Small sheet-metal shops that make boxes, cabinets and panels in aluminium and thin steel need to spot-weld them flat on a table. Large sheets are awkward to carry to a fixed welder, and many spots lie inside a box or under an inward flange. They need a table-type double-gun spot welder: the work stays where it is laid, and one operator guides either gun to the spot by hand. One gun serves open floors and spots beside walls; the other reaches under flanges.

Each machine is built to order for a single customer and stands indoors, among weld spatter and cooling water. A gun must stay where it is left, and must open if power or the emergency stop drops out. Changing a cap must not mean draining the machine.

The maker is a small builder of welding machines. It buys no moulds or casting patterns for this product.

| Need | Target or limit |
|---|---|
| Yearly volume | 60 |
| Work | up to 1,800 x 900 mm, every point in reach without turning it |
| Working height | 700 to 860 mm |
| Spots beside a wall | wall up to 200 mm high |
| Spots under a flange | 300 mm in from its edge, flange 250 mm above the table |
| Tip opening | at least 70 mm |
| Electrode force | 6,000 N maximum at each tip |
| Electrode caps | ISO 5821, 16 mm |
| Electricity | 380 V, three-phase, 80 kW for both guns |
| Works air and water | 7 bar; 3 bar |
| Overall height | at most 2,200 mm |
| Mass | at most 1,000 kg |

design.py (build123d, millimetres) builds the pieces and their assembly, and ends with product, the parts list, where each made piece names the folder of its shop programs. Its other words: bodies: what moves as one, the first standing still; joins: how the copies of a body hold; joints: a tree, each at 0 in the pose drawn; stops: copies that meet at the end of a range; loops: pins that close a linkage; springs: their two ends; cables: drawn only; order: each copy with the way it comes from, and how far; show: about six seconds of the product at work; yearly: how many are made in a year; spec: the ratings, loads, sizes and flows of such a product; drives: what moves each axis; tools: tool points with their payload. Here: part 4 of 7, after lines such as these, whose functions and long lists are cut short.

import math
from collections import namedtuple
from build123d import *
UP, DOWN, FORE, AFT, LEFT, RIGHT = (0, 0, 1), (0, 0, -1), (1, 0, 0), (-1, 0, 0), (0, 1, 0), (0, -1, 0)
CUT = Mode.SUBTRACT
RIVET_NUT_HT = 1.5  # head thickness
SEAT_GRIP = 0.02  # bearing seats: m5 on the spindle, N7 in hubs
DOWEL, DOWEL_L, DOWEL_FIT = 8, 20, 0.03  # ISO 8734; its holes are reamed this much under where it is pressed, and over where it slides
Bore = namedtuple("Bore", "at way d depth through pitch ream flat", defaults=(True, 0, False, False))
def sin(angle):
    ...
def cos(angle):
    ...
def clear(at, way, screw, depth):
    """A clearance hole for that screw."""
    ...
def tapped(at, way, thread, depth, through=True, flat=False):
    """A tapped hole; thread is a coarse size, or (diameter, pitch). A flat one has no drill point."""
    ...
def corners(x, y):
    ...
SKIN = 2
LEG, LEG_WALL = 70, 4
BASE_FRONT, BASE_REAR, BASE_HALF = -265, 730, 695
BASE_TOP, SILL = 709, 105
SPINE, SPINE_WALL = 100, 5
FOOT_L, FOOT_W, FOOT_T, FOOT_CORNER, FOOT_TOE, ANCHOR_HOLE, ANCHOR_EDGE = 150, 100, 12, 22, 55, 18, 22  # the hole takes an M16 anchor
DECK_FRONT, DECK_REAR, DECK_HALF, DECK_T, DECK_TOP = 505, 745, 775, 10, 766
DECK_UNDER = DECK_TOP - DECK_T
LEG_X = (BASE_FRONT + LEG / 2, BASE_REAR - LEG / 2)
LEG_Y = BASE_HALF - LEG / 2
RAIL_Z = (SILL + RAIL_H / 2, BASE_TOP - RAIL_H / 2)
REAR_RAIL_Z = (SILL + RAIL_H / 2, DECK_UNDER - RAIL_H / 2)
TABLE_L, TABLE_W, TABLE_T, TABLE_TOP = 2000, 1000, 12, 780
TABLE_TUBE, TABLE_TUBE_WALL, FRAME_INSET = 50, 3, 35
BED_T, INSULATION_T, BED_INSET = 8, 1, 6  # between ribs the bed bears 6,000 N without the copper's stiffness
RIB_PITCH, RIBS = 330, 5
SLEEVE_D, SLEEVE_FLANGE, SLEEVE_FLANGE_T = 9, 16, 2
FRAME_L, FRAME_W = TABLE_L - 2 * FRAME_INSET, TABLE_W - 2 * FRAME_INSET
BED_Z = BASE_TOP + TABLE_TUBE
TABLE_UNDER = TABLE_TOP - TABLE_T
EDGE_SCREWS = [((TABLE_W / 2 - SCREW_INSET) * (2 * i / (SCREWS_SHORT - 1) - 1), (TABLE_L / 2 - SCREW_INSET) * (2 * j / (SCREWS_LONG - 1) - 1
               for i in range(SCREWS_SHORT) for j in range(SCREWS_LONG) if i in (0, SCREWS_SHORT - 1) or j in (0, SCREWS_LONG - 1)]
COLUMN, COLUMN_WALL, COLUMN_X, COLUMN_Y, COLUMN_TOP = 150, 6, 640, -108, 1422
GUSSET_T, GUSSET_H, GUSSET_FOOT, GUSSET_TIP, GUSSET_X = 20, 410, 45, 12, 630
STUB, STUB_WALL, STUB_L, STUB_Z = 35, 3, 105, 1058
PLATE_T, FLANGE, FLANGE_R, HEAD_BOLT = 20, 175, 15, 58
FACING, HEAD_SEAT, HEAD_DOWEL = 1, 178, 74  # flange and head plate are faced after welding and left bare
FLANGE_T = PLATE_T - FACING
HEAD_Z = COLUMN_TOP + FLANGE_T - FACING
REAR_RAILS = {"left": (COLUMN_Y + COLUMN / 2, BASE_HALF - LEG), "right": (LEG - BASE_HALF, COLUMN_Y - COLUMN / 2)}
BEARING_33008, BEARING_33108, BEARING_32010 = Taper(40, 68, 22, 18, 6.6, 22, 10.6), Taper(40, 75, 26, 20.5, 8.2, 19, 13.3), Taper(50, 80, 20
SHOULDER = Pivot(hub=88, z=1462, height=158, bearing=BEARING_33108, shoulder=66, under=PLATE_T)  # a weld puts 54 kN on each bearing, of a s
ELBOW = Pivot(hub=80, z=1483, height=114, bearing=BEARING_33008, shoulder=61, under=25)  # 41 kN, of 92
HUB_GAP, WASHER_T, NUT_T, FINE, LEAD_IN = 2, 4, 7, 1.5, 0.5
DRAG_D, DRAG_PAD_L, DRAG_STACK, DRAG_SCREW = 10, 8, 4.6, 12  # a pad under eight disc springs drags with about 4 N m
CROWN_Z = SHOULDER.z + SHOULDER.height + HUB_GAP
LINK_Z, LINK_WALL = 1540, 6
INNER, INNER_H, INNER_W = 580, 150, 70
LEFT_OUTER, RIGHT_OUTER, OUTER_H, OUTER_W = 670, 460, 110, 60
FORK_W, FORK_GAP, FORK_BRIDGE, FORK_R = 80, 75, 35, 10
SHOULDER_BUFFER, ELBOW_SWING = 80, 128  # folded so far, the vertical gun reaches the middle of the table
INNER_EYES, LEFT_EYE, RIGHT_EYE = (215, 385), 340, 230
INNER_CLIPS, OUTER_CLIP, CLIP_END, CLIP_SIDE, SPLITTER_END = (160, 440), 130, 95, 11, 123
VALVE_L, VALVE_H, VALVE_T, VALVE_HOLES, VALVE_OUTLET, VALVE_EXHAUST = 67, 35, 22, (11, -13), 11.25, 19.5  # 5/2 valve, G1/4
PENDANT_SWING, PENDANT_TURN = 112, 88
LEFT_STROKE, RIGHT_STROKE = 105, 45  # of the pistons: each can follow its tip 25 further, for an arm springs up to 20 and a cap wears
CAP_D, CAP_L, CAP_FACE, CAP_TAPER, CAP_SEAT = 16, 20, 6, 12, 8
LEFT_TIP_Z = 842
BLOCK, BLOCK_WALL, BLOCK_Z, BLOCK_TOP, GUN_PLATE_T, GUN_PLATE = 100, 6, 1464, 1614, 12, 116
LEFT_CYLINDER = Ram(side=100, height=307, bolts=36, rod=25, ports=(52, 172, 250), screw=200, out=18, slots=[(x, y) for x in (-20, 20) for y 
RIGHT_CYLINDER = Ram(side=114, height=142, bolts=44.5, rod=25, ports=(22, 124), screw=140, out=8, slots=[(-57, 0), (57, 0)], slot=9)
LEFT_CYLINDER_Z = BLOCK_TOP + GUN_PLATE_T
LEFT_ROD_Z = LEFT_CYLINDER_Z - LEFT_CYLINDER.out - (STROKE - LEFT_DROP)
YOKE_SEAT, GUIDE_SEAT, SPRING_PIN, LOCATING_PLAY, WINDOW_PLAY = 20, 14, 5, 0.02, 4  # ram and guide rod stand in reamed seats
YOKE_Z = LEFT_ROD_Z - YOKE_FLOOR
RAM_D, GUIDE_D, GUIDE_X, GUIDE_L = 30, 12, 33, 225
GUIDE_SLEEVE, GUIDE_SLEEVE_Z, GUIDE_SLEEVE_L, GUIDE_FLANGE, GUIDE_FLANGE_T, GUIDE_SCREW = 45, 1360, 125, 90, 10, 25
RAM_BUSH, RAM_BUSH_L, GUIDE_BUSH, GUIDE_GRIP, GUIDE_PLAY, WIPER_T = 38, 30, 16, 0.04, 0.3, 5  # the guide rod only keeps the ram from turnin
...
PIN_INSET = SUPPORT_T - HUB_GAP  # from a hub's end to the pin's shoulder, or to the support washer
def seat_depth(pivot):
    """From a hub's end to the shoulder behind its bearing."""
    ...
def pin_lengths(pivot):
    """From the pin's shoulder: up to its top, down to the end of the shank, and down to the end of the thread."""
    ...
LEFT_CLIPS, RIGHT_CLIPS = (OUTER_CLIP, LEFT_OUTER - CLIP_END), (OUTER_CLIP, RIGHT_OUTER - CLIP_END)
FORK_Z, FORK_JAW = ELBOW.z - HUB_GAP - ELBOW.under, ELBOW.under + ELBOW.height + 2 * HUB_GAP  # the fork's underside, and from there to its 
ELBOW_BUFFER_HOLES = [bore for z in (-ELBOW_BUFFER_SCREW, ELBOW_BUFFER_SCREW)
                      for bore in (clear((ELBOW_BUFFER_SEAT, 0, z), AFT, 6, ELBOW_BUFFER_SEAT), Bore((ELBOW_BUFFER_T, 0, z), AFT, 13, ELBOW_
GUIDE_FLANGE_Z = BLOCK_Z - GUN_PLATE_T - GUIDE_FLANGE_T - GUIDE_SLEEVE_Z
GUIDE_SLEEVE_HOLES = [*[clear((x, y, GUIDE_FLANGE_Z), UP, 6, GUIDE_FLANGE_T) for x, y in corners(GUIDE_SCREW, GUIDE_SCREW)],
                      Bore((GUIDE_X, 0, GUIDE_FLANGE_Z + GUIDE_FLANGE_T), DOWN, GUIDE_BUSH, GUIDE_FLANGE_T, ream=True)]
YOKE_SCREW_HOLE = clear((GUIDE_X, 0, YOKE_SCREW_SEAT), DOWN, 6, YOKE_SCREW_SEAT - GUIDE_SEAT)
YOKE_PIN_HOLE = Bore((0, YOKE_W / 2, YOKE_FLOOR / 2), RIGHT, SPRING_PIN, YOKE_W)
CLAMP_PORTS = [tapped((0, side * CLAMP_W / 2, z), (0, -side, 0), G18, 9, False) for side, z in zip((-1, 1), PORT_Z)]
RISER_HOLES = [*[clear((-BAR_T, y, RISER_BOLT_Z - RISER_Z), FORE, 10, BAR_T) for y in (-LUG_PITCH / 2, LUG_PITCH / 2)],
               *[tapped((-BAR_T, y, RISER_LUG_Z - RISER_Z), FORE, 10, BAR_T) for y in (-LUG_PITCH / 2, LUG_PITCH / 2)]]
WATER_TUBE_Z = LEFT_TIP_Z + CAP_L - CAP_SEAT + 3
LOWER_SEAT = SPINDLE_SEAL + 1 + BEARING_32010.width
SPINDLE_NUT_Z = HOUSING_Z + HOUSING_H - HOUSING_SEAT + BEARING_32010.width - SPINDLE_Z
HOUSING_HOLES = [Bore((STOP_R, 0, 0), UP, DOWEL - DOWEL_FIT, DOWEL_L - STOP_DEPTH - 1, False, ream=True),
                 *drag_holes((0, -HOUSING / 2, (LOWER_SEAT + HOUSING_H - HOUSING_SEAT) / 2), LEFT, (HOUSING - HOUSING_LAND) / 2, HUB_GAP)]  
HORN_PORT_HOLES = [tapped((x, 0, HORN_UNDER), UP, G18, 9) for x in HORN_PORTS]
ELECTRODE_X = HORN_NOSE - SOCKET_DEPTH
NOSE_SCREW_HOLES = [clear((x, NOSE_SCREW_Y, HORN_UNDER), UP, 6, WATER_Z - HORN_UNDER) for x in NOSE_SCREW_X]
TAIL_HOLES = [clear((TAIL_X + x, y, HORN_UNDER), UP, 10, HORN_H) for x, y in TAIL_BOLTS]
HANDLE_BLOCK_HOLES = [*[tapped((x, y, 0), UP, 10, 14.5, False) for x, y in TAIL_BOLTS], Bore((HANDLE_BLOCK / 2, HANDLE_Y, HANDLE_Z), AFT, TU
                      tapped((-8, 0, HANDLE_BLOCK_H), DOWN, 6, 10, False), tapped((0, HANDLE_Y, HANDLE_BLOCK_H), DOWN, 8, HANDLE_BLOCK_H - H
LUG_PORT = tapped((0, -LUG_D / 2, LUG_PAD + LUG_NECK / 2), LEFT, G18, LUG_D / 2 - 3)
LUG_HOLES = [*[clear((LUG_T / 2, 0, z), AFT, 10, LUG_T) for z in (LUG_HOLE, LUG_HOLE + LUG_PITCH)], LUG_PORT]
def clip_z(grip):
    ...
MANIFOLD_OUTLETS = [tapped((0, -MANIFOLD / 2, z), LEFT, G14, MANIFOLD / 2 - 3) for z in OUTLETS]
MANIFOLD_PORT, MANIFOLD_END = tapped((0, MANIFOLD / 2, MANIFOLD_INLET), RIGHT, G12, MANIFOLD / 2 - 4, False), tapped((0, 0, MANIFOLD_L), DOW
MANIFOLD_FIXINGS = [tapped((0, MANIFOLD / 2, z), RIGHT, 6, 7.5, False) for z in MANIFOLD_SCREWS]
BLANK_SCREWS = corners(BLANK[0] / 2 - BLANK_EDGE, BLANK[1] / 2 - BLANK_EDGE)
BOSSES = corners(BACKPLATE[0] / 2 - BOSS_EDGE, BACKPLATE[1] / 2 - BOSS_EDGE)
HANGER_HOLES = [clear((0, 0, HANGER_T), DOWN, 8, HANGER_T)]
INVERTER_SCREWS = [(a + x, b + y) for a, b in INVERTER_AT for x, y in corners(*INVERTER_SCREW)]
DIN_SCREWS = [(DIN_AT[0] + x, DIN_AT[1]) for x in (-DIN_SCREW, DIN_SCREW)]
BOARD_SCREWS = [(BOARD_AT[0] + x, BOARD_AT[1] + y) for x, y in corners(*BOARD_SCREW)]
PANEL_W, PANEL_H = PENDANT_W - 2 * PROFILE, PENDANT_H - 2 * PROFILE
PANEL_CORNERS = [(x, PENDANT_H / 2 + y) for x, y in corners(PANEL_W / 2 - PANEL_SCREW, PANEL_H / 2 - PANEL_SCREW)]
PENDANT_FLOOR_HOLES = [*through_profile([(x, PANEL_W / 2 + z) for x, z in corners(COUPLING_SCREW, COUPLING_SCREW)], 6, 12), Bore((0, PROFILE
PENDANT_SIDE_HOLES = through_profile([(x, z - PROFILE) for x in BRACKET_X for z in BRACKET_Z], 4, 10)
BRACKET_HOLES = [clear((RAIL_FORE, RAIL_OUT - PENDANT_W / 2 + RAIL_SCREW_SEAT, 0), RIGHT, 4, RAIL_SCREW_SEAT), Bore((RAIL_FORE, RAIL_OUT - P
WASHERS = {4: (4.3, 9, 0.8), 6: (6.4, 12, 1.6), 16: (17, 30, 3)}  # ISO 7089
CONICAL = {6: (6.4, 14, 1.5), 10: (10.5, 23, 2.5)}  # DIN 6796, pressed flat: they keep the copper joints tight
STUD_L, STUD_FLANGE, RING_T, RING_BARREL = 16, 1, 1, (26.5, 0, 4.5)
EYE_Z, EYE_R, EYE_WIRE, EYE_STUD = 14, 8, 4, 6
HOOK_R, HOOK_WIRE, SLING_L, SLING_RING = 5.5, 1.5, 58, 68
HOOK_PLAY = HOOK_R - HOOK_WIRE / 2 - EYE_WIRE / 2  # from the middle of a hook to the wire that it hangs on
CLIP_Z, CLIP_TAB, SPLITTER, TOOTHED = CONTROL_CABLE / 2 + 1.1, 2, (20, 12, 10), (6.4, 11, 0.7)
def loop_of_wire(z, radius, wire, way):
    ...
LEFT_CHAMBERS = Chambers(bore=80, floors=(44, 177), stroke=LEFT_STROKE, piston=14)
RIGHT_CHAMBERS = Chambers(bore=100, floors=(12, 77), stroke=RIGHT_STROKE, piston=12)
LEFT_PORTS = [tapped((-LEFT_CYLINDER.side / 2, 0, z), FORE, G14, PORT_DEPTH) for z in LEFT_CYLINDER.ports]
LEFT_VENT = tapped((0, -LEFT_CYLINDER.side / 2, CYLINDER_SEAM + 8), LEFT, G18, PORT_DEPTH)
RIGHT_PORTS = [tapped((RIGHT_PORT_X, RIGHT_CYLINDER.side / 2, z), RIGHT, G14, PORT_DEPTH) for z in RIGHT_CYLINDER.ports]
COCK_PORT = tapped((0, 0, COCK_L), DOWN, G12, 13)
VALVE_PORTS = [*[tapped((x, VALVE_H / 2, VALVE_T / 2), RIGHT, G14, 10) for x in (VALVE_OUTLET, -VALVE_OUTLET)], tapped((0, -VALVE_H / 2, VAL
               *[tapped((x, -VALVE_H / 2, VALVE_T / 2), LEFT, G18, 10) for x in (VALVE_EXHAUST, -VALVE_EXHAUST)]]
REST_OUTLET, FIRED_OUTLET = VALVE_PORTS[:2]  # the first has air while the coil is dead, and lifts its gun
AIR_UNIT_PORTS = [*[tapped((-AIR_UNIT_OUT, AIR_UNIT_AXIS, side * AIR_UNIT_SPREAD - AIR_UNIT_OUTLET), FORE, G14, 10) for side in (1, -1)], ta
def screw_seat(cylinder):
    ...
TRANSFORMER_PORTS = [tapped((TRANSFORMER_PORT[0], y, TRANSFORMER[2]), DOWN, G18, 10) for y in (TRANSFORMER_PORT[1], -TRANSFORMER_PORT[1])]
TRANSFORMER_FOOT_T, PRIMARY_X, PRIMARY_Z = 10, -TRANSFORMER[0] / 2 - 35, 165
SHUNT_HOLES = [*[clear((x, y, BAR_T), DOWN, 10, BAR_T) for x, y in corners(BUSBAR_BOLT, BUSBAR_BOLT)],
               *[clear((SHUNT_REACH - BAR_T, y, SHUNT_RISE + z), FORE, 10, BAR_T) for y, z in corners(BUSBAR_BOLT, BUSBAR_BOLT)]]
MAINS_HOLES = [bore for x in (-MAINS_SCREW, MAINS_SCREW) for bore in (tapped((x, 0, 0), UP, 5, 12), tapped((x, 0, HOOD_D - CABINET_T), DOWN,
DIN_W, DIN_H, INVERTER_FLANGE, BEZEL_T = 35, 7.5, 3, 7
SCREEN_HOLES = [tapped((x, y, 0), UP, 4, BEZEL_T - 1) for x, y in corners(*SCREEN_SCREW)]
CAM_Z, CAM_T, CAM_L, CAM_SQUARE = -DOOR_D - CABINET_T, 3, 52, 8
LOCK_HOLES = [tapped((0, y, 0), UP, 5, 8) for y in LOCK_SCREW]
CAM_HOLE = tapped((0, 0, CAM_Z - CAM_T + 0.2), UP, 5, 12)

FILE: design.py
# Bought cabinet fittings
def hinge_leaf(side):
    """It lies on the wall x = -HINGE_OUT; the foot's leaf reaches back and the head's forward."""
    prism(Plane.XY.offset(side), [(x, -side * y) for x, y in ((-HINGE_OUT, 3), (-4, 0), (-2, 4), (2.5 - HINGE_OUT, 6), (2.5 - HINGE_OUT, HINGE_LEAF), (-HINGE_OUT, HINGE_LEAF))], side * (HINGE_L / 2 - 6))


def make_hinge_foot():
    with BuildPart() as half:
        spin((0, -HINGE_L / 2), (HINGE_D - 4, 2 - HINGE_L / 2), (HINGE_D, 5 - HINGE_L / 2), (HINGE_D, 0), (6, 0), (6, 16), (5, 17), (0, 17))
        hinge_leaf(-1)
    return half.part


def make_hinge_head():
    with BuildPart() as half:
        spin((6.1, 0), (HINGE_D, 0), (HINGE_D, HINGE_L / 2 - 5), (HINGE_D - 4, HINGE_L / 2 - 2), (0, HINGE_L / 2), (0, 18), (6.1, 18))
        hinge_leaf(1)
    return half.part


def make_lock_body():
    width, height, thickness = LOCK
    with BuildPart() as body:
        pad(Plane.XY, width, height, 12, thickness)
        chamfer(body.edges().group_by(Axis.Z)[-1], 2)
        peg((0, 0, 0), DOWN, LOCK_HOLE, -CAM_Z - 0.2)
        peg((0, LOCK_SCREW[1], 0), UP, 22, thickness + 8)
        drill([Bore((0, 0, thickness), DOWN, 12.1, thickness - CAM_Z), *LOCK_HOLES])
    return body.part


def make_lock_handle():
    with BuildPart() as handle:
        pad(Plane((0, 12, LOCK[2] + 0.2)), 22, 100, 10, 12)
        chamfer(handle.edges().group_by(Axis.Z)[-1], 3)
        peg((0, 0, CAM_Z), UP, 12, LOCK[2] + 1 - CAM_Z)
        block((-CAM_SQUARE / 2, CAM_SQUARE / 2), (-CAM_SQUARE / 2, CAM_SQUARE / 2), (CAM_HOLE.at[2], CAM_Z))
        drill([CAM_HOLE])
    return handle.part


def key_head(blade):
    """The blade begins at that z."""
    block((-1, 1), (-3.5, 3.5), (blade, KEY_HEAD_AT))
    peg((-1, 0, KEY_HEAD_AT), FORE, KEY_HEAD, 2)
    peg((-1, 0, KEY_EYE_AT), FORE, KEY_EYE, 2, CUT)


def make_lock_key():
    """With the face of the barrel that it sticks in."""
    with BuildPart() as key:
        peg((0, 0, 0), UP, 10, 2)
        key_head(0)
    return key.part


def make_spare_key():
    with BuildPart() as key:
        key_head(-14)
    return key.part


def make_key_ring():
    with BuildPart() as ring:
        loop_of_wire(0, KEY_RING / 2, KEY_WIRE, UP)
    return ring.part


def make_lock_cam():
    with BuildPart() as cam:
        pad(Plane((10 - (CAM_L + 10) / 2, 0, -CAM_T)), CAM_L + 10, 20, 6, CAM_T)
        block((-CAM_SQUARE / 2, CAM_SQUARE / 2), (-CAM_SQUARE / 2, CAM_SQUARE / 2), (-CAM_T, 0), CUT)
        for side in (-1, 1):  # ramps draw the door in
            prism(Plane.YZ.offset(-CAM_L), [(side * 4, 0), (side * 10, 0), (side * 10, -CAM_T / 2)], CAM_L / 2, CUT)
    return cam.part


def make_hole_plug():
    with BuildPart() as plug:
        spin((0, 1.5), (PLUG_D + 2, 1.5), (PLUG_D + 4, 0), (PLUG_D, 0), (PLUG_D, -CABINET_T), (PLUG_D + 0.8, -CABINET_T), (PLUG_D - 1, -7), (PLUG_D - 2.5, -7), (PLUG_D - 2.5, 0), (0, 0))
    return plug.part


# Bought joints of the pendant's arm, die-cast; their heights count from the floor
JOINT_BORE, JOINT_SPIGOT, JOINT_STOP_R, JOINT_SEAM, CAP_T, ELBOW_SLANT = 44, 58, 33, DECK_TOP + 30, 3, 60
SOCKET_W, SOCKET_H = ARM_W + 2 * SOCKET_WALL, ARM_H + 2 * SOCKET_WALL
SWIVEL_SET_SCREW, ELBOW_SET_SCREW = (tapped((x, -ARM_W / 2 - 8, ARM_Z), LEFT, 8, 8) for x in (SOCKET_X[0] - SOCKET_L / 2, SOCKET_X[1] + SOCKET_L / 2 - PENDANT_ARM))
COUPLING_HOLES = [tapped((x, y, 0), DOWN, 6, 12) for x, y in corners(COUPLING_SCREW, COUPLING_SCREW)]
ELBOW_SCREW_HOLES = [Bore((-COUPLING / 2, 0, z), FORE, 8, 8) for z in ELBOW_SCREW_Z]
COUPLING_SCREW_HOLES = [Bore((0, COUPLING / 2, z - PENDANT_Z), RIGHT, 8, 8) for z in COUPLING_SCREW_Z]
SWIVEL_ROOF = Plane(origin=(0, 0, DECK_TOP + JOINT_TOP), x_dir=LEFT, z_dir=(-sin(JOINT_SLANT), 0, cos(JOINT_SLANT)))
ELBOW_HEEL = Plane(origin=(COUPLING / 2 - ELBOW_SLANT / 2, 0, ARM_Z - SOCKET_H / 2 + ELBOW_SLANT / 2), x_dir=LEFT, z_dir=(1, 0, -1))


def stop_groove(z, swing):
    """The turning part's stop peg runs in it."""
    with BuildSketch(Plane.XY.offset(z)) as groove:
        SlotArc(CenterArc((0, 0), JOINT_STOP_R, swing[0], swing[1] - swing[0]), 5.1)
    extrude(groove.sketch, amount=-5, mode=CUT)


def arm_socket(x, way):
    mouth = Plane(origin=(x, 0, ARM_Z), x_dir=LEFT, z_dir=way)
    pad(mouth, ARM_W + 0.2, ARM_H + 0.2, tube_radius(ARM_WALL), SOCKET_L, CUT)
    pad(mouth, ARM_W - 16, ARM_H - 20, 6, abs(x), CUT)


def make_swivel_foot():
    with BuildPart() as foot:
        spin((JOINT_BORE, DECK_TOP), (JOINT_FLANGE, DECK_TOP), (JOINT_FLANGE, DECK_TOP + JOINT_FLANGE_T), (JOINT_D, DECK_TOP + JOINT_FLANGE_T), (JOINT_D, JOINT_SEAM - 1), (JOINT_D - 2, JOINT_SEAM),
             (JOINT_SPIGOT, JOINT_SEAM), (JOINT_SPIGOT, JOINT_SEAM + 18), (JOINT_BORE, JOINT_SEAM + 18))
        stop_groove(JOINT_SEAM, SWING_RANGE)
        drill([clear((x, y, DECK_TOP), UP, 6, JOINT_FLANGE_T) for x, y in corners(*JOINT_SCREW)])
    return foot.part


def make_swivel_head():
    with BuildPart() as head:
        peg((0, 0, JOINT_SEAM), UP, JOINT_D, JOINT_TOP)
        pad(Plane.YZ.shift_origin((0, 0, ARM_Z)), SOCKET_W, SOCKET_H, 10, SOCKET_X[0])
        split(bisect_by=SWIVEL_ROOF, keep=Keep.BOTTOM)
        peg((0, 0, JOINT_SEAM), UP, JOINT_SPIGOT + 0.1, JOINT_TOP, CUT)
        peg((JOINT_STOP_R, 0, JOINT_SEAM), DOWN, 5, 4)
        peg(SWIVEL_SET_SCREW.at, LEFT, 16, SOCKET_WALL)
        arm_socket(SOCKET_X[0], AFT)
        drill([SWIVEL_SET_SCREW])
    return head.part


def make_swivel_cap():
    with BuildPart() as cap:
        with BuildSketch(SWIVEL_ROOF):
            Circle(JOINT_D / 2 - 1)
        extrude(amount=CAP_T)
        chamfer(cap.faces().sort_by(Axis(SWIVEL_ROOF.origin, SWIVEL_ROOF.z_dir))[-1].edges(), 1.5)
    return cap.part


def make_arm_elbow():
    start, under = SOCKET_X[1] - PENDANT_ARM, ARM_Z - SOCKET_H / 2
    with BuildPart() as elbow:
        pad(Plane.XY.offset(under), COUPLING, COUPLING, 14, NECK_Z - under)
        pad(Plane.YZ.offset(start).shift_origin((start, 0, ARM_Z)), SOCKET_W, SOCKET_H, 10, -start)
        split(bisect_by=ELBOW_HEEL, keep=Keep.BOTTOM)
        peg((0, 0, NECK_Z), UP, JOINT_SPIGOT, NECK_H)
        stop_groove(NECK_Z, (PENDANT_TURN + TURN_RANGE[0], PENDANT_TURN + TURN_RANGE[1]))
        peg((0, 0, under + 18), UP, JOINT_BORE, NECK_Z + NECK_H - under, CUT)
        peg(ELBOW_SET_SCREW.at, LEFT, 16, SOCKET_WALL)
        arm_socket(start, FORE)
        drill([ELBOW_SET_SCREW, *ELBOW_SCREW_HOLES])
    return elbow.part


def make_elbow_cap():
    with BuildPart() as cap:
        pad(ELBOW_HEEL, COUPLING - 2, 1.4 * ELBOW_SLANT, 10, CAP_T)
    return cap.part


def make_coupling():
    """The pendant stands on z = 0."""
    foot = NECK_Z - PENDANT_Z
    with BuildPart() as coupling:
        pad(Plane.XY.offset(foot + NECK_H), COUPLING, COUPLING, 14, -foot - NECK_H)
        chamfer(coupling.edges().group_by(Axis.Z)[0], 3)
        peg((0, 0, foot), UP, NECK_D, NECK_H)
        peg((0, 0, foot), UP, JOINT_SPIGOT + 0.1, -foot, CUT)
        peg((JOINT_STOP_R, 0, foot), DOWN, 5, 4)
        drill(COUPLING_HOLES + COUPLING_SCREW_HOLES)
    return coupling.part


# The cable bundles: where each weld cable hangs, on which body, and on which side its hoses lie. A number is the eye that carries it there
LINK_EYES = [(frame, x, LINK_Z - height / 2) for frame, xs, height in ((L_INNER, INNER_EYES, INNER_H), (L_OUTER, [LEFT_EYE], OUTER_H), (R_INNER, INNER_EYES, INNER_H), (R_OUTER, [RIGHT_EYE], OUTER_H)) for x in xs]
LEFT_LOOP = [("frame", (609, 161, 985), (-1, -2, 0), None), ("frame", (582, 148, 1210), (-1, -2, 0), None), ("left inner", (632, 205, 1365), (-2, -1, 1), 0), ("left inner", (715, 350, 1410), (-2, 1, 1), 1),
             ("left inner", (772, 520, 1425), (-2, 1, 1), None), ("left outer", (800, 750, 1440), (-2, 0, 1), 2), ("left outer", (835, 910, 1400), (-1, 0, 1), None),
             ("left ram", (838, 1050, 1315), (-1, 0, 0), None), ("left ram", (730, 1122, 1292), (0, -1, -1), None)]
RIGHT_LOOP = [("frame", (655, -395, 945), (-2, 3, 0), None), ("frame", (695, -390, 1065), (-2, 3, 0), None), ("right inner", (705, -435, 1235), (-2, 3, 1), None), ("right inner", (680, -520, 1325), (-2, 1, 3), 3),
              ("right inner", (650, -615, 1365), (-2, 0, 3), 4), ("right outer", (600, -780, 1390), (-2, 0, 3), None), ("right outer", (560, -965, 1385), (-2, 0, 3), 5),
              ("right outer", (555, -1115, 1335), (-1, -1, 3), None), ("right post", (475, -1290, 1240), (-1, -2, 2), None), ("horn", (460, -1355, 1100), (-1, -3, -1), None)]
BUNDLE_R, BUNDLE_ANGLES, AIR_R, AIR_ANGLE = (WELD_CABLE + HOSE) / 2 + 0.5, (36, 0, -36), (WELD_CABLE + AIR_TUBE) / 2 + 0.5, -66
BUNDLE_OFFSET = 7  # from a weld cable to the middle of its bundle


def sling(eye, toward):
    """Where the spring takes hold of that eye, and the way that it hangs."""
    frame, x, z = LINK_EYES[eye]
    wire = point(frame, x, 0, z - EYE_Z - EYE_R)
    return wire, (Vector(toward) - wire).normalized()


def square_to(way, other):
    return (Vector(way) - other * other.dot(Vector(way))).normalized()


def bundle(loop, collar_y, lug):
    """A place at each station, z along the cable and x toward the hoses; and the eye, spring and ring of each sling."""
    drop = 2 * HOOK_PLAY + SLING_L + SLING_RING / 2
    spots = [Vector(at) if eye is None else sling(eye, at)[0] + sling(eye, at)[1] * drop for _, at, _, eye in loop]
    path = [Vector(CABLE_X, collar_y, DECK_TOP + COLLAR_H), *spots, point(lug, 0, 0, LUG_L)]
    stations, slings = [], []
    for (body, at, side, eye), a, b, c in zip(loop, path, path[1:], path[2:]):
        way = ((b - a).normalized() * (c - b).length + (c - b).normalized() * (b - a).length).normalized()
        side = square_to(side, way)
        if eye is not None:
            (frame, x, z), hang, axis = LINK_EYES[eye], sling(eye, at)[1], square_to(way, Vector(UP))
            wire, across = point(frame, x, 0, z - EYE_Z) + square_to(hang, axis) * EYE_R, square_to(axis, hang)
            through = square_to(way, hang.cross(across))  # the ring tilts in its hook until it is square to the cable
            middle = wire + hang * (drop - SLING_RING / 2) + square_to(hang, through) * SLING_RING / 2
            slings.append((facing(point(frame, x, 0, z), DOWN, axis), facing(wire + hang * HOOK_PLAY, hang, across), facing(middle, square_to(hang, through), through)))
            b = middle - side * BUNDLE_OFFSET
        stations.append((body, facing(b, way, side), eye is None))
    return stations, slings


LEFT_BUNDLE, LEFT_SLINGS = bundle(LEFT_LOOP, CABLE_Y[0], LUGS[2])
RIGHT_BUNDLE, RIGHT_SLINGS = bundle(RIGHT_LOOP, CABLE_Y[1], LUGS[3])
SPRING_EYES = [R_POST * facing((-POST / 2, 0, SPRING_Z), AFT, LEFT), HANDLE_FOOT * facing(HANDLE_BLOCK_HOLES[3].at, UP, LEFT)]
SPRING_WAY = (point(SPRING_EYES[1], 0, 0, EYE_Z) - point(SPRING_EYES[0], 0, 0, EYE_Z)).normalized()
SPRING_ENDS = [point(eye, 0, 0, EYE_Z) + SPRING_WAY * end * (EYE_R + HOOK_PLAY) for eye, end in zip(SPRING_EYES, (1, -1))]


# Where every copy stands; of a pair, the left one comes first
def screws(frames, bores, lift=0):
    return [frame * head_on(bore, lift) for frame in frames for bore in bores]


def aimed(frame, bore, way):
    """An elbow in that port, turned to point that way."""
    return frame * facing(bore.at, -Vector(bore.way), way)


def pivot_places(name, pivot, fixed, turning):
    seat, top, under = seat_depth(pivot), pivot.z + pivot.height, pivot.z - HUB_GAP - pivot.under
    races = [facing((0, 0, pivot.z + seat), DOWN), Pos(0, 0, top - seat)]
    return {f"{name} {piece}": [frame * place for frame in frames for place in places] for piece, frames, places in [
        ("hub", turning, [Pos(0, 0, pivot.z)]), ("bearing cup", turning, races), ("bearing cone", fixed, races), ("seal", fixed, [race * Pos(0, 0, pivot.bearing.width) for race in races]),
        ("spacer", fixed, [Pos(0, 0, pivot.z + seat)]), ("support washer", fixed, [Pos(0, 0, pivot.z - HUB_GAP)]), ("pin", fixed, [Pos(0, 0, top - PIN_INSET)]), ("washer", fixed, [facing((0, 0, under), DOWN)]),
        ("nut", fixed, [facing((0, 0, under - WASHER_T - k * NUT_T), DOWN) for k in range(2)]), ("nipple", fixed, [Pos(0, 0, top - PIN_INSET + pin_lengths(pivot)[0])])]}


INNERS, OUTERS = [L_INNER, R_INNER], [L_OUTER, R_OUTER]
ELBOW_BUFFERS = [frame * Pos(INNER - FORK_GAP, 0, LINK_Z) for frame in INNERS]
DRAGS = [*[HEAD * Pos(*spot) for spot in SHOULDER_DRAGS], *[frame * Pos(INNER - hub_end(ELBOW), 0, ELBOW.z + ELBOW.height) for frame in INNERS],
         R_GUN * facing((0, -(BEARING_32010.bore + SEAT_GRIP) / 2, HOUSING_Z + HOUSING_HOLES[1].at[2]), RIGHT)]  # shoulders, elbows, swivel
DRAG_SCREWS = [place * Pos(0, 0, DRAG_PAD_L + DRAG_STACK + DRAG_SCREW) for place in DRAGS]
LINKS = [(L_INNER, INNER_H, INNER_CLIPS), (L_OUTER, OUTER_H, LEFT_CLIPS), (R_INNER, INNER_H, INNER_CLIPS), (R_OUTER, OUTER_H, RIGHT_CLIPS)]
CLIPS = [*[frame * Pos(x, 0, LINK_Z + height / 2) for frame, height, clips in LINKS for x in clips], *[R_POST * facing((-POST / 2, POST_CLIP_Y, z), AFT, UP) for z in POST_CLIPS]]
SPLITTERS = [frame * Pos(length - SPLITTER_END, 0, LINK_Z + OUTER_H / 2) for frame, length in zip(OUTERS, (LEFT_OUTER, RIGHT_OUTER))]
SHELVES = [Pos(BASE_FRONT + LEG, y, SHELF_Z - RIVET_NUT_HT) for y in CABLE_Y]
BUSBARS = [Pos(BUSBAR_X, y, TABLE_UNDER) for y in CABLE_Y]
SHUNTS = [place * Pos(MINUS_X, 0, SHUNT_Z - SHELF_Z) for place in TRANSFORMERS]
TRANSFORMER_FEET = [clear((x, y, TRANSFORMER_FOOT_T), DOWN, 8, 0) for x, y in corners(*TRANSFORMER_BOLT)]
HANGER_PLACES = [CABINET * Pos(side * (CABINET_W / 2 + HANGER_BOLT), z - CABINET_Z, -HANGER_T) * Rot(Z=90 + 90 * side) for side, z in HANGERS]
SIDE = CABINET * facing((-CABINET_W / 2, 0, 0), AFT, UP)
HINGES = [CABINET * facing((CABINET_W / 2 + HINGE_OUT, y, CABINET_D - HINGE_BACK), LEFT, FORE) for y in HINGE_Y]
LOCK_FACE = DOOR * Pos(LOCK_X, LOCK_Y, DOOR_D)
MAINS = HOOD * Pos(0, MAINS_Y)
HOOD_FLOOR = HOOD * facing((0, HOOD_FLOOR_T, 0), RIGHT, FORE)
FAN_PLACE = CABINET * facing((CABINET_W / 2 - CABINET_T, *FAN_AT), AFT, UP)
EARTH_STUDS = [CABINET * Pos(*CABINET_EARTH, CABINET_T), DOOR * facing((*DOOR_EARTH, DOOR_D - CABINET_T), DOWN, LEFT), HOOD * facing((*HOOD_EARTH, HOOD_D - CABINET_T), DOWN, RIGHT)]
EARTHS = [facing((EARTH_AT[0], -BASE_HALF, EARTH_AT[1]), LEFT, DOWN), *[place * Pos(0, 0, STUD_FLANGE) for place in EARTH_STUDS], CHASSIS * Pos(*CHASSIS_EARTH)]  # base, cabinet, door, hood, backplate
EARTH_RINGS = [(0,), (200, 90, 0), (0,), (0,), (-90, 180, 0, 135)]  # the ways that their leads leave
EARTH_TOPS = [place * Pos(0, 0, TOOTHED[2] + len(turns) * RING_T) for place, turns in zip(EARTHS, EARTH_RINGS)]
MAINS_GLANDS, GRIP_GLAND = [HOOD_FLOOR * Pos(x, HOOD_D / 2, HOOD_FLOOR_T) for x in MAINS_POLES], GRIP * Pos(GRIP_X, 0, GRIP_BOX[2])
COCKS = [aimed(place, MANIFOLD_PORT, UP) for place in MANIFOLDS]
BOARD_PLACE = CHASSIS * Pos(*BOARD_AT, SPACER_L)
LEFT_RAM, RIGHT_RAM = L_GUN * Pos(0, 0, LEFT_CYLINDER_Z), R_GUN * Pos(0, 0, RIGHT_CYLINDER_Z)
SLEEVE = L_GUN * Pos(0, 0, GUIDE_SLEEVE_Z)
YOKE = L_GUN * Pos(0, 0, YOKE_Z)
RISER = CLAMP * Pos(CLAMP_REAR, 0, RISER_Z - CLAMP_Z)
BALL, LINK_PIN, HORN_AXIS = point(R_POST, 0, 0, BALL_Z), point(HORN, -LEVER, 0, 0), heading(HORN, LEFT)
PULL = facing(LINK_PIN, BALL - LINK_PIN, HORN_AXIS.cross(BALL - LINK_PIN))
PINS = [R_POST * facing((LEVER, POST / 2 + CHEEK_T, PIVOT_Z), LEFT), HORN * facing((-LEVER, HORN_W / 2, 0), LEFT)]
SWIVEL_RACES = [facing((0, 0, HOUSING_Z + LOWER_SEAT), DOWN), Pos(0, 0, HOUSING_Z + HOUSING_H - HOUSING_SEAT)]
BACK = PENDANT * facing((-PANEL_X, 0, 0), AFT, RIGHT)
PENDANT_SIDES = [PENDANT * facing((0, (PENDANT_W - PROFILE) / 2, PENDANT_H - PROFILE), DOWN, FORE), PENDANT * Pos(0, (PROFILE - PENDANT_W) / 2, PROFILE)]
PENDANT_FLOOR = PENDANT * facing((0, PANEL_W / 2, PROFILE / 2), RIGHT, FORE)
BRACKETS = [PENDANT * Pos(0, side * PENDANT_W / 2, z) * Rot(X=90 - 90 * side) for side in (1, -1) for z in BRACKET_Z]
P_ELBOW = P_ARM * Pos(PENDANT_ARM, 0)
CORNERS = [PENDANT * Pos(0, y, PENDANT_H / 2 + z) * Rot(X=90 * k) for k, (y, z) in enumerate(corners(PANEL_W / 2, PANEL_H / 2))]
KEY_SWITCH = CORNERS[1] * facing((*KEY_SWITCH_AT, -PROFILE), DOWN, AFT)
KEYS = [LOCK_FACE * Pos(0, LOCK_SCREW[1], LOCK[2] + 8), KEY_SWITCH * Pos(0, 0, KEY_BEZEL_T)]  # their y is upright
KEY_DROP = (KEY_RING + KEY_EYE - KEY_WIRE) / 2 - 0.1  # from a key's eye to the middle of its ring
RAIL_FRAMES = {side: [Pos(LEG_X[1], a, z) * Rot(Z=90) for z in REAR_RAIL_Z] for side, (a, b) in REAR_RAILS.items()}
TIPS = [L_GUN * Pos(0, 0, LEFT_TIP_Z), HORN_TIP]

AT = {
    # Base and table
    "Foot": [Pos(x, y) * Rot(Z=turn) for x, turn in zip(LEG_X, (0, 180)) for y in (LEG_Y, -LEG_Y)],
    "Front leg": [Pos(LEG_X[0], y, FOOT_T) for y in (LEG_Y, -LEG_Y)],
    "Rear leg": [Pos(LEG_X[1], y, FOOT_T) for y in (LEG_Y, -LEG_Y)],
    "Front rail": [Pos(LEG_X[0], LEG - BASE_HALF, z) * Rot(Z=90) for z in RAIL_Z],
    "End rail": [Pos(BASE_FRONT + LEG, y, z) for y in (LEG_Y, -LEG_Y) for z in RAIL_Z],
    "Left rear rail": RAIL_FRAMES["left"],
    "Right rear rail": RAIL_FRAMES["right"],
    "Lower spine": [Pos(BASE_FRONT + LEG, COLUMN_Y, RAIL_Z[0])],
    "Upper spine": [Pos(BASE_FRONT + LEG, COLUMN_Y, BASE_TOP - SPINE / 2)],
    "Shelf": SHELVES,
    "Rivet nut": [*screws(SHELVES, SHELF_HOLES), *[facing((CABINET_X + side * (CABINET_W / 2 + HANGER_BOLT), -BASE_HALF, z), RIGHT) for side, z in HANGERS]],
    "Front skin": [facing((BASE_FRONT, 0, 0), AFT, RIGHT)],
    "Left skin": [facing((0, BASE_HALF + SKIN, 0), RIGHT, FORE)],
    "Right skin": [facing((0, -BASE_HALF, 0), RIGHT, FORE)],
    "Rear panel": [facing((BASE_REAR, 0, 0), FORE, LEFT)],
    "Panel screw": [facing((BASE_REAR + SKIN + WASHERS[4][2], y, z), FORE) for y, z in PANEL_SCREWS],
    "Panel washer": [facing((BASE_REAR + SKIN, y, z), FORE) for y, z in PANEL_SCREWS],
    "Deck": [Pos(0, 0, DECK_UNDER)],
    "Frame long side": [Rot(Z=turn) * Pos(0, (TABLE_TUBE - FRAME_W) / 2, BASE_TOP + TABLE_TUBE / 2) for turn in (90, -90)],
    "Frame short side": [Rot(Z=turn) * Pos(0, (TABLE_TUBE - FRAME_L) / 2, BASE_TOP + TABLE_TUBE / 2) for turn in (180, 0)],
    "Table rib": [Pos(0, (k - RIBS // 2) * RIB_PITCH, BASE_TOP + TABLE_TUBE / 2) for k in range(RIBS)],
    "Table bed": [Pos(0, 0, BED_Z)],
    "Table insulation": [Pos(0, 0, BED_Z + BED_T)],
    "Table plate": [Pos(0, 0, TABLE_UNDER)],
    "Table sleeve": [facing((x, y, BED_Z), DOWN) for x, y in EDGE_SCREWS],
    "Table washer": [facing((x, y, BED_Z - SLEEVE_FLANGE_T), DOWN) for x, y in EDGE_SCREWS],
    "Table screw": [facing((x, y, BED_Z - SLEEVE_FLANGE_T - WASHERS[6][2]), DOWN) for x, y in EDGE_SCREWS],
    "Table post": [L_GUN * Pos(0, 0, TABLE_TOP)],
    "Deck post": [Pos(HORN_TIP.position.X, HORN_TIP.position.Y, DECK_TOP)],
    "Cable collar": [Pos(CABLE_X, y, DECK_TOP) for y in CABLE_Y],
    "Deck bush": [Pos(CABLE_X, y, DECK_TOP) for y in HOSE_Y],
    "Deck grommet": [Pos(*PENDANT_AT, DECK_TOP)],
    "Wall bush": [CABINET * Pos(x, CABINET_PORT_Y, CABINET_T) for x in CABINET_PORTS],
    # Column and head
    "Column": [HEAD * Pos(0, 0, SILL)],
    "Column grommet": screws([HEAD * Pos(0, 0, SILL)], COLUMN_HOLES),
    "Head grommet": [HEAD * Pos(0, 0, CROWN_Z + PLATE_T)],
    "Gusset": [facing((GUSSET_X - side * GUSSET_T / 2, COLUMN_Y + side * COLUMN / 2, DECK_TOP), (side, 0, 0), (0, side, 0)) for side in (1, -1)],
    "Column stub": [HEAD * Pos(COLUMN / 2, 0, STUB_Z)],
    "Column flange": [HEAD * Pos(0, 0, COLUMN_TOP)],
    "Head plate": [HEAD * Pos(0, 0, HEAD_Z)],
    "Head post": [HEAD * Pos(0, 0, HEAD_Z + PLATE_T)],
    "Crown plate": [HEAD * Pos(0, 0, CROWN_Z)],
    "Head dowel": [HEAD * Pos(0, y, COLUMN_TOP + FLANGE_T - DOWEL_L / 2) for y in (-HEAD_DOWEL, HEAD_DOWEL)],
    "Head washer": screws([HEAD * Pos(0, 0, HEAD_Z)], HEAD_PLATE_HOLES[:4]),
    "Head bolt": screws([HEAD * Pos(0, 0, HEAD_Z)], HEAD_PLATE_HOLES[:4], WASHERS[16][2]),
    # Weld circuit
    "Transformer": TRANSFORMERS,
    "Plus pad": [place * Pos(TRANSFORMER[0] / 2, 0, PLUS_Z) for place in TRANSFORMERS],
    "Minus pad": [place * Pos(MINUS_X, 0, TRANSFORMER[2]) for place in TRANSFORMERS],
    "Transformer bolt": screws(TRANSFORMERS, TRANSFORMER_FEET),
    "Shunt": SHUNTS,
    "Shunt washer": screws(SHUNTS, SHUNT_HOLES),
    "Shunt bolt": screws(SHUNTS, SHUNT_HOLES, CONICAL[10][2]),
    "Busbar": BUSBARS,
    "Busbar washer": screws(BUSBARS, BUSBAR_HOLES[:6]),
    "Busbar screw": screws(BUSBARS, BUSBAR_HOLES[:6], CONICAL[6][2]),
    "Cable terminal": LUGS,
    "Cable ferrule": [place * Pos(0, 0, LUG_L - LUG_BARB) for place in LUGS],
    "Terminal washer": [*screws(LUGS[:3], LUG_HOLES[:2]), *screws([HORN], TAIL_HOLES)],
    "Terminal bolt": screws(LUGS[:3], LUG_HOLES[:2], CONICAL[10][2]),
    "Horn bolt": screws([HORN], TAIL_HOLES, CONICAL[10][2]),
    # Water and air
    "Manifold": MANIFOLDS,
    "Manifold screw": screws(MANIFOLDS, MANIFOLD_FIXINGS, SKIN),
    "Water valve": COCKS,

    "Water valve handle": [place * Pos(0, 0, COCK_BALL_AT) for place in COCKS],
    "Hose tail": screws(COCKS, [COCK_PORT]),
    "Manifold plug": screws(MANIFOLDS[:1], [MANIFOLD_END]),
    "Flow switch": screws(MANIFOLDS[1:], [MANIFOLD_END]),
    "Hose end": screws(MANIFOLDS, MANIFOLD_OUTLETS),
    "Transformer elbow": [aimed(place, port, way) for place, ways in zip(TRANSFORMERS, ((LEFT, RIGHT), (LEFT, AFT))) for port, way in zip(TRANSFORMER_PORTS, ways)],
    "Terminal elbow": [aimed(place, LUG_PORT, way) for place, way in zip(LUGS, (UP, UP, UP, UP))],
    "Gun elbow": [aimed(CLAMP, CLAMP_PORTS[0], (-1, 0, 1)), aimed(CLAMP, CLAMP_PORTS[1], AFT), aimed(HORN, HORN_PORT_HOLES[1], AFT), aimed(HORN, HORN_PORT_HOLES[0], (-1, -1, 0))],
    "Air unit": [AIR_UNIT],
    "Air unit screw": [AIR_UNIT * facing((x, 3, 0), LEFT) for x in (-AIR_UNIT_SCREW, AIR_UNIT_SCREW)],
    "Air unit nut": [AIR_UNIT * facing((x, -SKIN, 0), RIGHT) for x in (-AIR_UNIT_SCREW, AIR_UNIT_SCREW)],
    "Air plug": screws([AIR_UNIT], AIR_UNIT_PORTS[2:]),
    "Air grommet": [facing((AIR_PORT_AT[0], BASE_HALF + SKIN, AIR_PORT_AT[1]), LEFT)],
    "Air unit fitting": screws([AIR_UNIT], AIR_UNIT_PORTS[:2]),
    "Twin fitting": [aimed(VALVES[0], FIRED_OUTLET, UP)],
    "Valve": VALVES,
    "Valve coil": VALVES,
    "Valve screw": [valve * facing((end * VALVE_HOLES[0], VALVE_HOLES[1], z), way) for valve, z, way in zip(VALVES, (VALVE_T, 0), (UP, DOWN)) for end in (-1, 1)],
    "Valve fitting": [*screws(VALVES[:1], [REST_OUTLET, VALVE_PORTS[2]]), *screws(VALVES[1:], VALVE_PORTS[:3])],
    "Exhaust throttle": screws(VALVES[:1], VALVE_PORTS[3:]),
    "Silencer": [*screws([LEFT_RAM], [LEFT_VENT]), *screws(VALVES[1:], VALVE_PORTS[3:])],
    "Cylinder fitting": screws([LEFT_RAM], LEFT_PORTS),
    "Throttle elbow": [aimed(RIGHT_RAM, port, AFT) for port in RIGHT_PORTS],
    "Left reed switch": [LEFT_RAM * Pos(*LEFT_CYLINDER.slots[0], LEFT_CHAMBERS.floors[0] + LEFT_STROKE) * Rot(Z=90) * Pos(LEFT_CYLINDER.slot / 2, 0)],
    "Right reed switch": [RIGHT_RAM * Pos(*RIGHT_CYLINDER.slots[0], RIGHT_CHAMBERS.floors[0]) * Pos(RIGHT_CYLINDER.slot / 2, 0)],
    # Arms
    **pivot_places("Shoulder", SHOULDER, [HEAD * Pos(*ear) for ear in EARS], INNERS),
    **pivot_places("Elbow", ELBOW, [frame * Pos(INNER, 0) for frame in INNERS], OUTERS),
    "Inner link": [frame * Pos(0, 0, LINK_Z) for frame in INNERS],
    "Elbow fork": [frame * Pos(INNER, 0, FORK_Z) for frame in INNERS],
    "Elbow buffer": ELBOW_BUFFERS,
    "Buffer washer": screws(ELBOW_BUFFERS, ELBOW_BUFFER_HOLES[::2]),
    "Buffer screw": screws(ELBOW_BUFFERS, ELBOW_BUFFER_HOLES[::2], WASHERS[6][2]),
    "Drag pad": DRAGS,
    "Drag spring": [place * Pos(0, 0, DRAG_PAD_L) for place in DRAGS],
    "Shoulder drag screw": DRAG_SCREWS[:2],
    "Elbow drag screw": DRAG_SCREWS[2:4],
    "Left outer link": [L_OUTER * Pos(0, 0, LINK_Z)],
    "Right outer link": [R_OUTER * Pos(0, 0, LINK_Z)],
    "Buffer": [frame * Pos(SHOULDER_BUFFER, 0, LINK_Z + INNER_H / 2) for frame in INNERS],
    "Cable clip": CLIPS,
    "Lead splitter": SPLITTERS,
    "Clip screw": [clip * Pos(0, CLIP_SIDE, CLIP_TAB) for clip in CLIPS + SPLITTERS],
    "Eye screw": [*[eye for eye, _, _ in LEFT_SLINGS + RIGHT_SLINGS], SPRING_EYES[0]],
    "Insulating eye": SPRING_EYES[1:],
    "Cable spring": [spring for _, spring, _ in LEFT_SLINGS + RIGHT_SLINGS],
    "Cable ring": [ring for _, _, ring in LEFT_SLINGS + RIGHT_SLINGS],
    # Vertical gun
    "Gun block": [L_GUN * Pos(0, 0, BLOCK_Z)],
    "Gun top plate": [L_GUN * Pos(0, 0, BLOCK_TOP)],
    "Gun floor plate": [L_GUN * Pos(0, 0, BLOCK_Z - GUN_PLATE_T)],
    "Guide sleeve": [SLEEVE],
    "Guide screw": screws([SLEEVE], GUIDE_SLEEVE_HOLES[:4]),
    "Ram bush": [SLEEVE * Pos(0, 0, z) for z in (WIPER_T, GUIDE_SLEEVE_L - RAM_BUSH_L)],
    "Guide bush": [SLEEVE * Pos(GUIDE_X, 0, GUIDE_FLANGE_Z)],
    "Wiper": [SLEEVE * facing((0, 0, WIPER_T), DOWN)],
    "Left cylinder": [LEFT_RAM],
    "Left piston rod": [L_GUN * Pos(0, 0, LEFT_ROD_Z)],
    "Left cylinder screw": [LEFT_RAM * Pos(x, y, screw_seat(LEFT_CYLINDER)) for x, y in corners(LEFT_CYLINDER.bolts, LEFT_CYLINDER.bolts)],
    "Yoke": [YOKE],
    "Yoke screw": screws([YOKE], [YOKE_SCREW_HOLE]),
    "Ram pin": [YOKE * facing(YOKE_PIN_HOLE.at, LEFT, FORE)],
    "Guide rod": [YOKE * Pos(GUIDE_X, 0, GUIDE_SEAT - GUIDE_L)],
    "Ram": [YOKE * Pos(0, 0, -RAM_L)],
    "Insulating cup": [CLAMP * Pos(0, 0, CLAMP_H - CUP_L)],
    "Gun clamp": [CLAMP],
    "Clamp screw": [CLAMP * facing((CLAMP_SCREW_X, CLAMP_W / 2, z), LEFT) for z in CLAMP_SCREW_Z],
    "Riser": [RISER],
    "Riser washer": screws([RISER], RISER_HOLES[:2]),
    "Riser bolt": screws([RISER], RISER_HOLES[:2], CONICAL[10][2]),
    "Water tube": [L_GUN * Pos(0, 0, WATER_TUBE_Z)],
    "Electrode holder": [L_GUN * Pos(0, 0, HOLDER_Z)],
    "Holder nut": [CLAMP * Pos(0, 0, -HOLDER_NUT_T)],
    "Shank": [tip * Pos(0, 0, CAP_L) for tip in TIPS],
    "Electrode cap": TIPS,
    "Grip standoff": [L_GUN * facing((BLOCK / 2, 0, z), FORE) for z in STANDOFF_Z],
    "Grip plate": [L_GUN * facing((BLOCK / 2 + STANDOFF_L, 0, GRIP_PLATE_Z), FORE, LEFT)],
    "Grip housing": [GRIP],
    **{name: [GRIP * facing((GRIP_BACK + x, y, z), FORE) for y, z in GRIP_SCREWS] for name, x in (("Grip washer", 0), ("Grip screw", WASHERS[6][2]))},
    "Grip gland": [GRIP_GLAND],
    "Grip gland nut": [GRIP_GLAND * facing((0, 0, -GRIP_WALL), DOWN)],
    "Grip cover": [COVER],
    "Cover screw": [COVER * Pos(x, y, COVER_T) for x, y in corners(*COVER_SCREW)],
    "Display": [COVER * Pos(0, DISPLAY_Z, COVER_T)],
    "Trigger": [COVER * Pos(0, TRIGGER_Z, COVER_T)],
    "Trigger nut": [COVER * facing((0, TRIGGER_Z, 0), DOWN)],
    # Horizontal gun
    "Swivel housing": [R_GUN * Pos(0, 0, HOUSING_Z)],
    "Cylinder plate": [R_GUN * Pos(0, 0, HOUSING_Z + HOUSING_H)],
    "Swivel bearing cup": [R_GUN * race for race in SWIVEL_RACES],
    "Swivel bearing cone": [R_POST * race for race in SWIVEL_RACES],
    "Swivel seal": [R_GUN * Pos(0, 0, HOUSING_Z)],
    "Stop pin": [R_GUN * Pos(STOP_R, 0, HOUSING_Z + HOUSING_HOLES[0].depth - DOWEL_L)],
    "Swivel drag screw": DRAG_SCREWS[4:],
    "Spindle": [R_POST * Pos(0, 0, SPINDLE_Z)],
    "Spindle nut": [R_POST * Pos(0, 0, SPINDLE_Z + SPINDLE_NUT_Z)],
    "Gun post": [R_POST * Pos(0, 0, POST_Z)],
    "Cheek": [R_POST * facing((0, y, PIVOT_Z), RIGHT, FORE) for y in (POST / 2 + CHEEK_T, -POST / 2)],
    "Right cylinder": [RIGHT_RAM],
    "Right piston rod": [R_GUN * Pos(0, 0, BALL_Z + BALL_DROP)],
    "Right cylinder screw": [RIGHT_RAM * Pos(x, y, screw_seat(RIGHT_CYLINDER)) for x, y in corners(RIGHT_CYLINDER.bolts, RIGHT_CYLINDER.bolts)],
    "Ball stud": [R_GUN * Pos(0, 0, BALL_Z)],
    "Ball socket": [PULL * Pos(0, 0, PULL_LENGTH)],
    "Pull rod": [PULL * Pos(0, 0, PULL_LENGTH - BALL_SOCKET_L - PULL_ROD_L)],
    "Rod nut": [PULL * Pos(0, 0, PULL_LINK_TOP)],
    "Pull link": [PULL],
    "Link bush": [PULL * facing((0, side * PULL_LINK_T / 2, 0), (0, side, 0)) for side in (1, -1)],
    "Horn pin": PINS[:1],
    "Link pin": PINS[1:],
    "Pin shim": [PINS[0] * Pos(0, 0, k * PIN_SHIM[2] - HORN_PIN_GRIP) for k in reversed(range(SHIMS))],
    "Circlip": [place * Pos(0, 0, clip_z(grip)) for place, grip in zip(PINS, (HORN_PIN_GRIP, HORN_W))],
    "Horn": [HORN],
    "Pivot bush": [HORN * facing((0, side * HORN_W / 2, 0), (0, side, 0)) for side in (1, -1)],
    "Water plug": [HORN * facing((PLUG_X, 0, WATER_Z), FORE, LEFT)],
    "Plug seal": [HORN * facing((PLUG_X + PLUG_SEAL_AT + RING_GROOVE / 2, 0, WATER_Z), FORE)],
    "Inner tube": [HORN * Pos(PLUG_X, 0, WATER_Z)],
    "Bent electrode": [HORN * Pos(ELECTRODE_X, 0, WATER_Z)],
    "Electrode seal": [HORN * facing((ELECTRODE_X + ELECTRODE_SEAL_AT + RING_GROOVE / 2, 0, WATER_Z), FORE)],
    "Electrode screw": screws([HORN], NOSE_SCREW_HOLES),
    "Handle block": [HANDLE_FOOT],
    "Horn handle": [HANDLE],
    "Handle plug": [HANDLE * facing((0, 0, 0), AFT), HANDLE * Pos(HANDLE_STRAIGHT, 0, -HANDLE_R) * Rot(Y=HANDLE_BEND) * facing((HANDLE_GRIP, 0, HANDLE_R), FORE)],
    "Handle screw": [HANDLE_FOOT * Pos(0, HANDLE_Y, HANDLE_BLOCK_H)],
    "Handle switch": [HANDLE * Pos(SWITCH_AT, 0)],
    "Balance spring": [facing(SPRING_ENDS[0], SPRING_WAY, HORN_AXIS)],
    # Mains and cabinet
    "Mains block": [MAINS],
    "Mains screw": screws([MAINS], MAINS_HOLES[::2], SKIN),
    "Hood": [HOOD],
    "Hood side": [HOOD * facing((x, 0, 0), FORE, LEFT) for x in (-HOOD_W / 2, HOOD_W / 2 - CABINET_T)],
    "Hood screw": screws([MAINS], MAINS_HOLES[1::2], CABINET_T),
    "Earth screw": [facing((EARTH_AT[0], -BASE_HALF - SKIN, EARTH_AT[1]), RIGHT), EARTH_TOPS[4]],
    "Earth stud": EARTH_STUDS,
    "Earth washer": EARTHS,
    "Ring terminal": [place * Pos(0, 0, TOOTHED[2] + k * RING_T) * Rot(Z=turn) for place, turns in zip(EARTHS, EARTH_RINGS) for k, turn in enumerate(turns)],
    "Earth nut": EARTH_TOPS[:4],
    "Hood floor": [HOOD_FLOOR],
    "Mains gland": MAINS_GLANDS,
    "Mains gland nut": [place * facing((0, 0, -HOOD_FLOOR_T), DOWN) for place in MAINS_GLANDS],
    "Fan frame": [FAN_PLACE],
    "Fan rotor": [FAN_PLACE],
    "Fan screw": [FAN_PLACE * facing((x, y, -CABINET_T), DOWN) for x, y in corners(FAN_SCREW, FAN_SCREW)],
    "Cabinet wrapper": [CABINET],
    "Cabinet end": [CABINET, CABINET * Pos(0, CABINET_H) * Rot(Z=180)],
    "Cabinet hanger": HANGER_PLACES,
    "Cabinet bolt": screws(HANGER_PLACES, HANGER_HOLES),
    "Blanking plate": [SIDE * Pos(BLANK_AT[1], BLANK_AT[0])],
    "Blanking screw": [SIDE * Pos(BLANK_AT[1] + x, BLANK_AT[0] + y, CABINET_T) for x, y in BLANK_SCREWS],
    "Hole plug": [SIDE * Pos(z, PLUG_Y) for z in PLUGS],
    "Backplate boss": [CHASSIS * Pos(x, y, -BACKPLATE_T - BOSS_H) for x, y in BOSSES],
    "Backplate": [CHASSIS],
    "Backplate screw": [CHASSIS * Pos(x, y) for x, y in BOSSES],
    "Inverter": [CHASSIS * Pos(x, y) for x, y in INVERTER_AT],
    "Inverter screw": [CHASSIS * Pos(x, y, INVERTER_FLANGE) for x, y in INVERTER_SCREWS],
    "DIN rail": [CHASSIS * Pos(*DIN_AT)],
    "Rail screw": [CHASSIS * Pos(x, y, 1) for x, y in DIN_SCREWS],
    **{name: [CHASSIS * Pos(size[0], DIN_AT[1])] for name, size in MODULES.items()},
    "Board spacer": [CHASSIS * Pos(x, y) for x, y in BOARD_SCREWS],
    "Interface board": [BOARD_PLACE],
    "Board screw": [BOARD_PLACE * Pos(x, y, BOARD_T) for x, y in corners(*BOARD_SCREW)],
    "Door": [DOOR],
    "Hinge foot": HINGES,
    "Hinge head": HINGES,
    "Lock body": [LOCK_FACE],
    "Lock screw": screws([LOCK_FACE], LOCK_HOLES, CABINET_T),
    "Lock handle": [LOCK_FACE],
    "Lock key": KEYS[:1],
    "Key ring": [key * Pos(0, -KEY_DROP, KEY_EYE_AT) for key in KEYS],
    "Spare key": [key * facing((0, -2 * KEY_DROP - KEY_EYE_AT, KEY_EYE_AT), LEFT, FORE) for key in KEYS],
    "Lock cam": [LOCK_FACE * Pos(0, 0, CAM_Z)],
    "Cam screw": screws([LOCK_FACE], [CAM_HOLE], 0.2),
    # Pendant
    "Swivel foot": [P_ARM],
    "Swivel head": [P_ARM],
    "Swivel cap": [P_ARM],
    "Swivel screw": [P_ARM * Pos(x, y, DECK_TOP + JOINT_FLANGE_T) for x, y in corners(*JOINT_SCREW)],
    "Pendant arm": [P_ARM * Pos(SOCKET_X[0] - SOCKET_L, 0, ARM_Z)],
    "Arm screw": [*screws([P_ARM], [SWIVEL_SET_SCREW]), *screws([P_ELBOW], [ELBOW_SET_SCREW])],
    "Arm elbow": [P_ELBOW],
    "Elbow cap": [P_ELBOW],
    "Coupling": [PENDANT],
    "Joint screw": [*screws([P_ELBOW], ELBOW_SCREW_HOLES), *screws([PENDANT], COUPLING_SCREW_HOLES)],
    "Coupling screw": screws([PENDANT], COUPLING_HOLES, PROFILE_WALL),
    "Pendant floor": [PENDANT_FLOOR],
    "Pendant side": PENDANT_SIDES,
    "Pendant roof": [PENDANT * facing((0, -PANEL_W / 2, PENDANT_H - PROFILE / 2), LEFT, FORE)],
    "Pendant corner": [CORNERS[0], *CORNERS[2:]],
    "Key corner": CORNERS[1:2],
    "Key switch": [KEY_SWITCH],
    "Pendant key": KEYS[1:],
    "Pendant grommet": screws([PENDANT_FLOOR], PENDANT_FLOOR_HOLES[-1:]),
    "Handle bracket": BRACKETS,
    "Bracket screw": screws(PENDANT_SIDES, [bore._replace(way=RIGHT) for bore in PENDANT_SIDE_HOLES[::2]], PROFILE_WALL),
    "Pendant handle": [PENDANT * Pos(RAIL_FORE, side * RAIL_OUT, (PENDANT_H - RAIL_L) / 2) * Rot(Z=90 - 90 * side) for side in (1, -1)],
    "Pendant handle screw": screws(BRACKETS, BRACKET_HOLES[:1]),
    "Pendant front": [FACE],
    "Pendant back": [BACK],
    "Pendant screw": [face * Pos(x, y) for face in (FACE, BACK) for x, y in PANEL_CORNERS],
    "Screen": [FACE * Pos(0, SCREEN_Z)],
    "Screen glass": [FACE * Pos(0, SCREEN_Z)],
    "Screen screw": screws([FACE * Pos(0, SCREEN_Z)], SCREEN_HOLES, PANEL_T),
    "Legend plate": [FACE * Pos(x, BUTTON_Z) for x in BUTTON_Y],
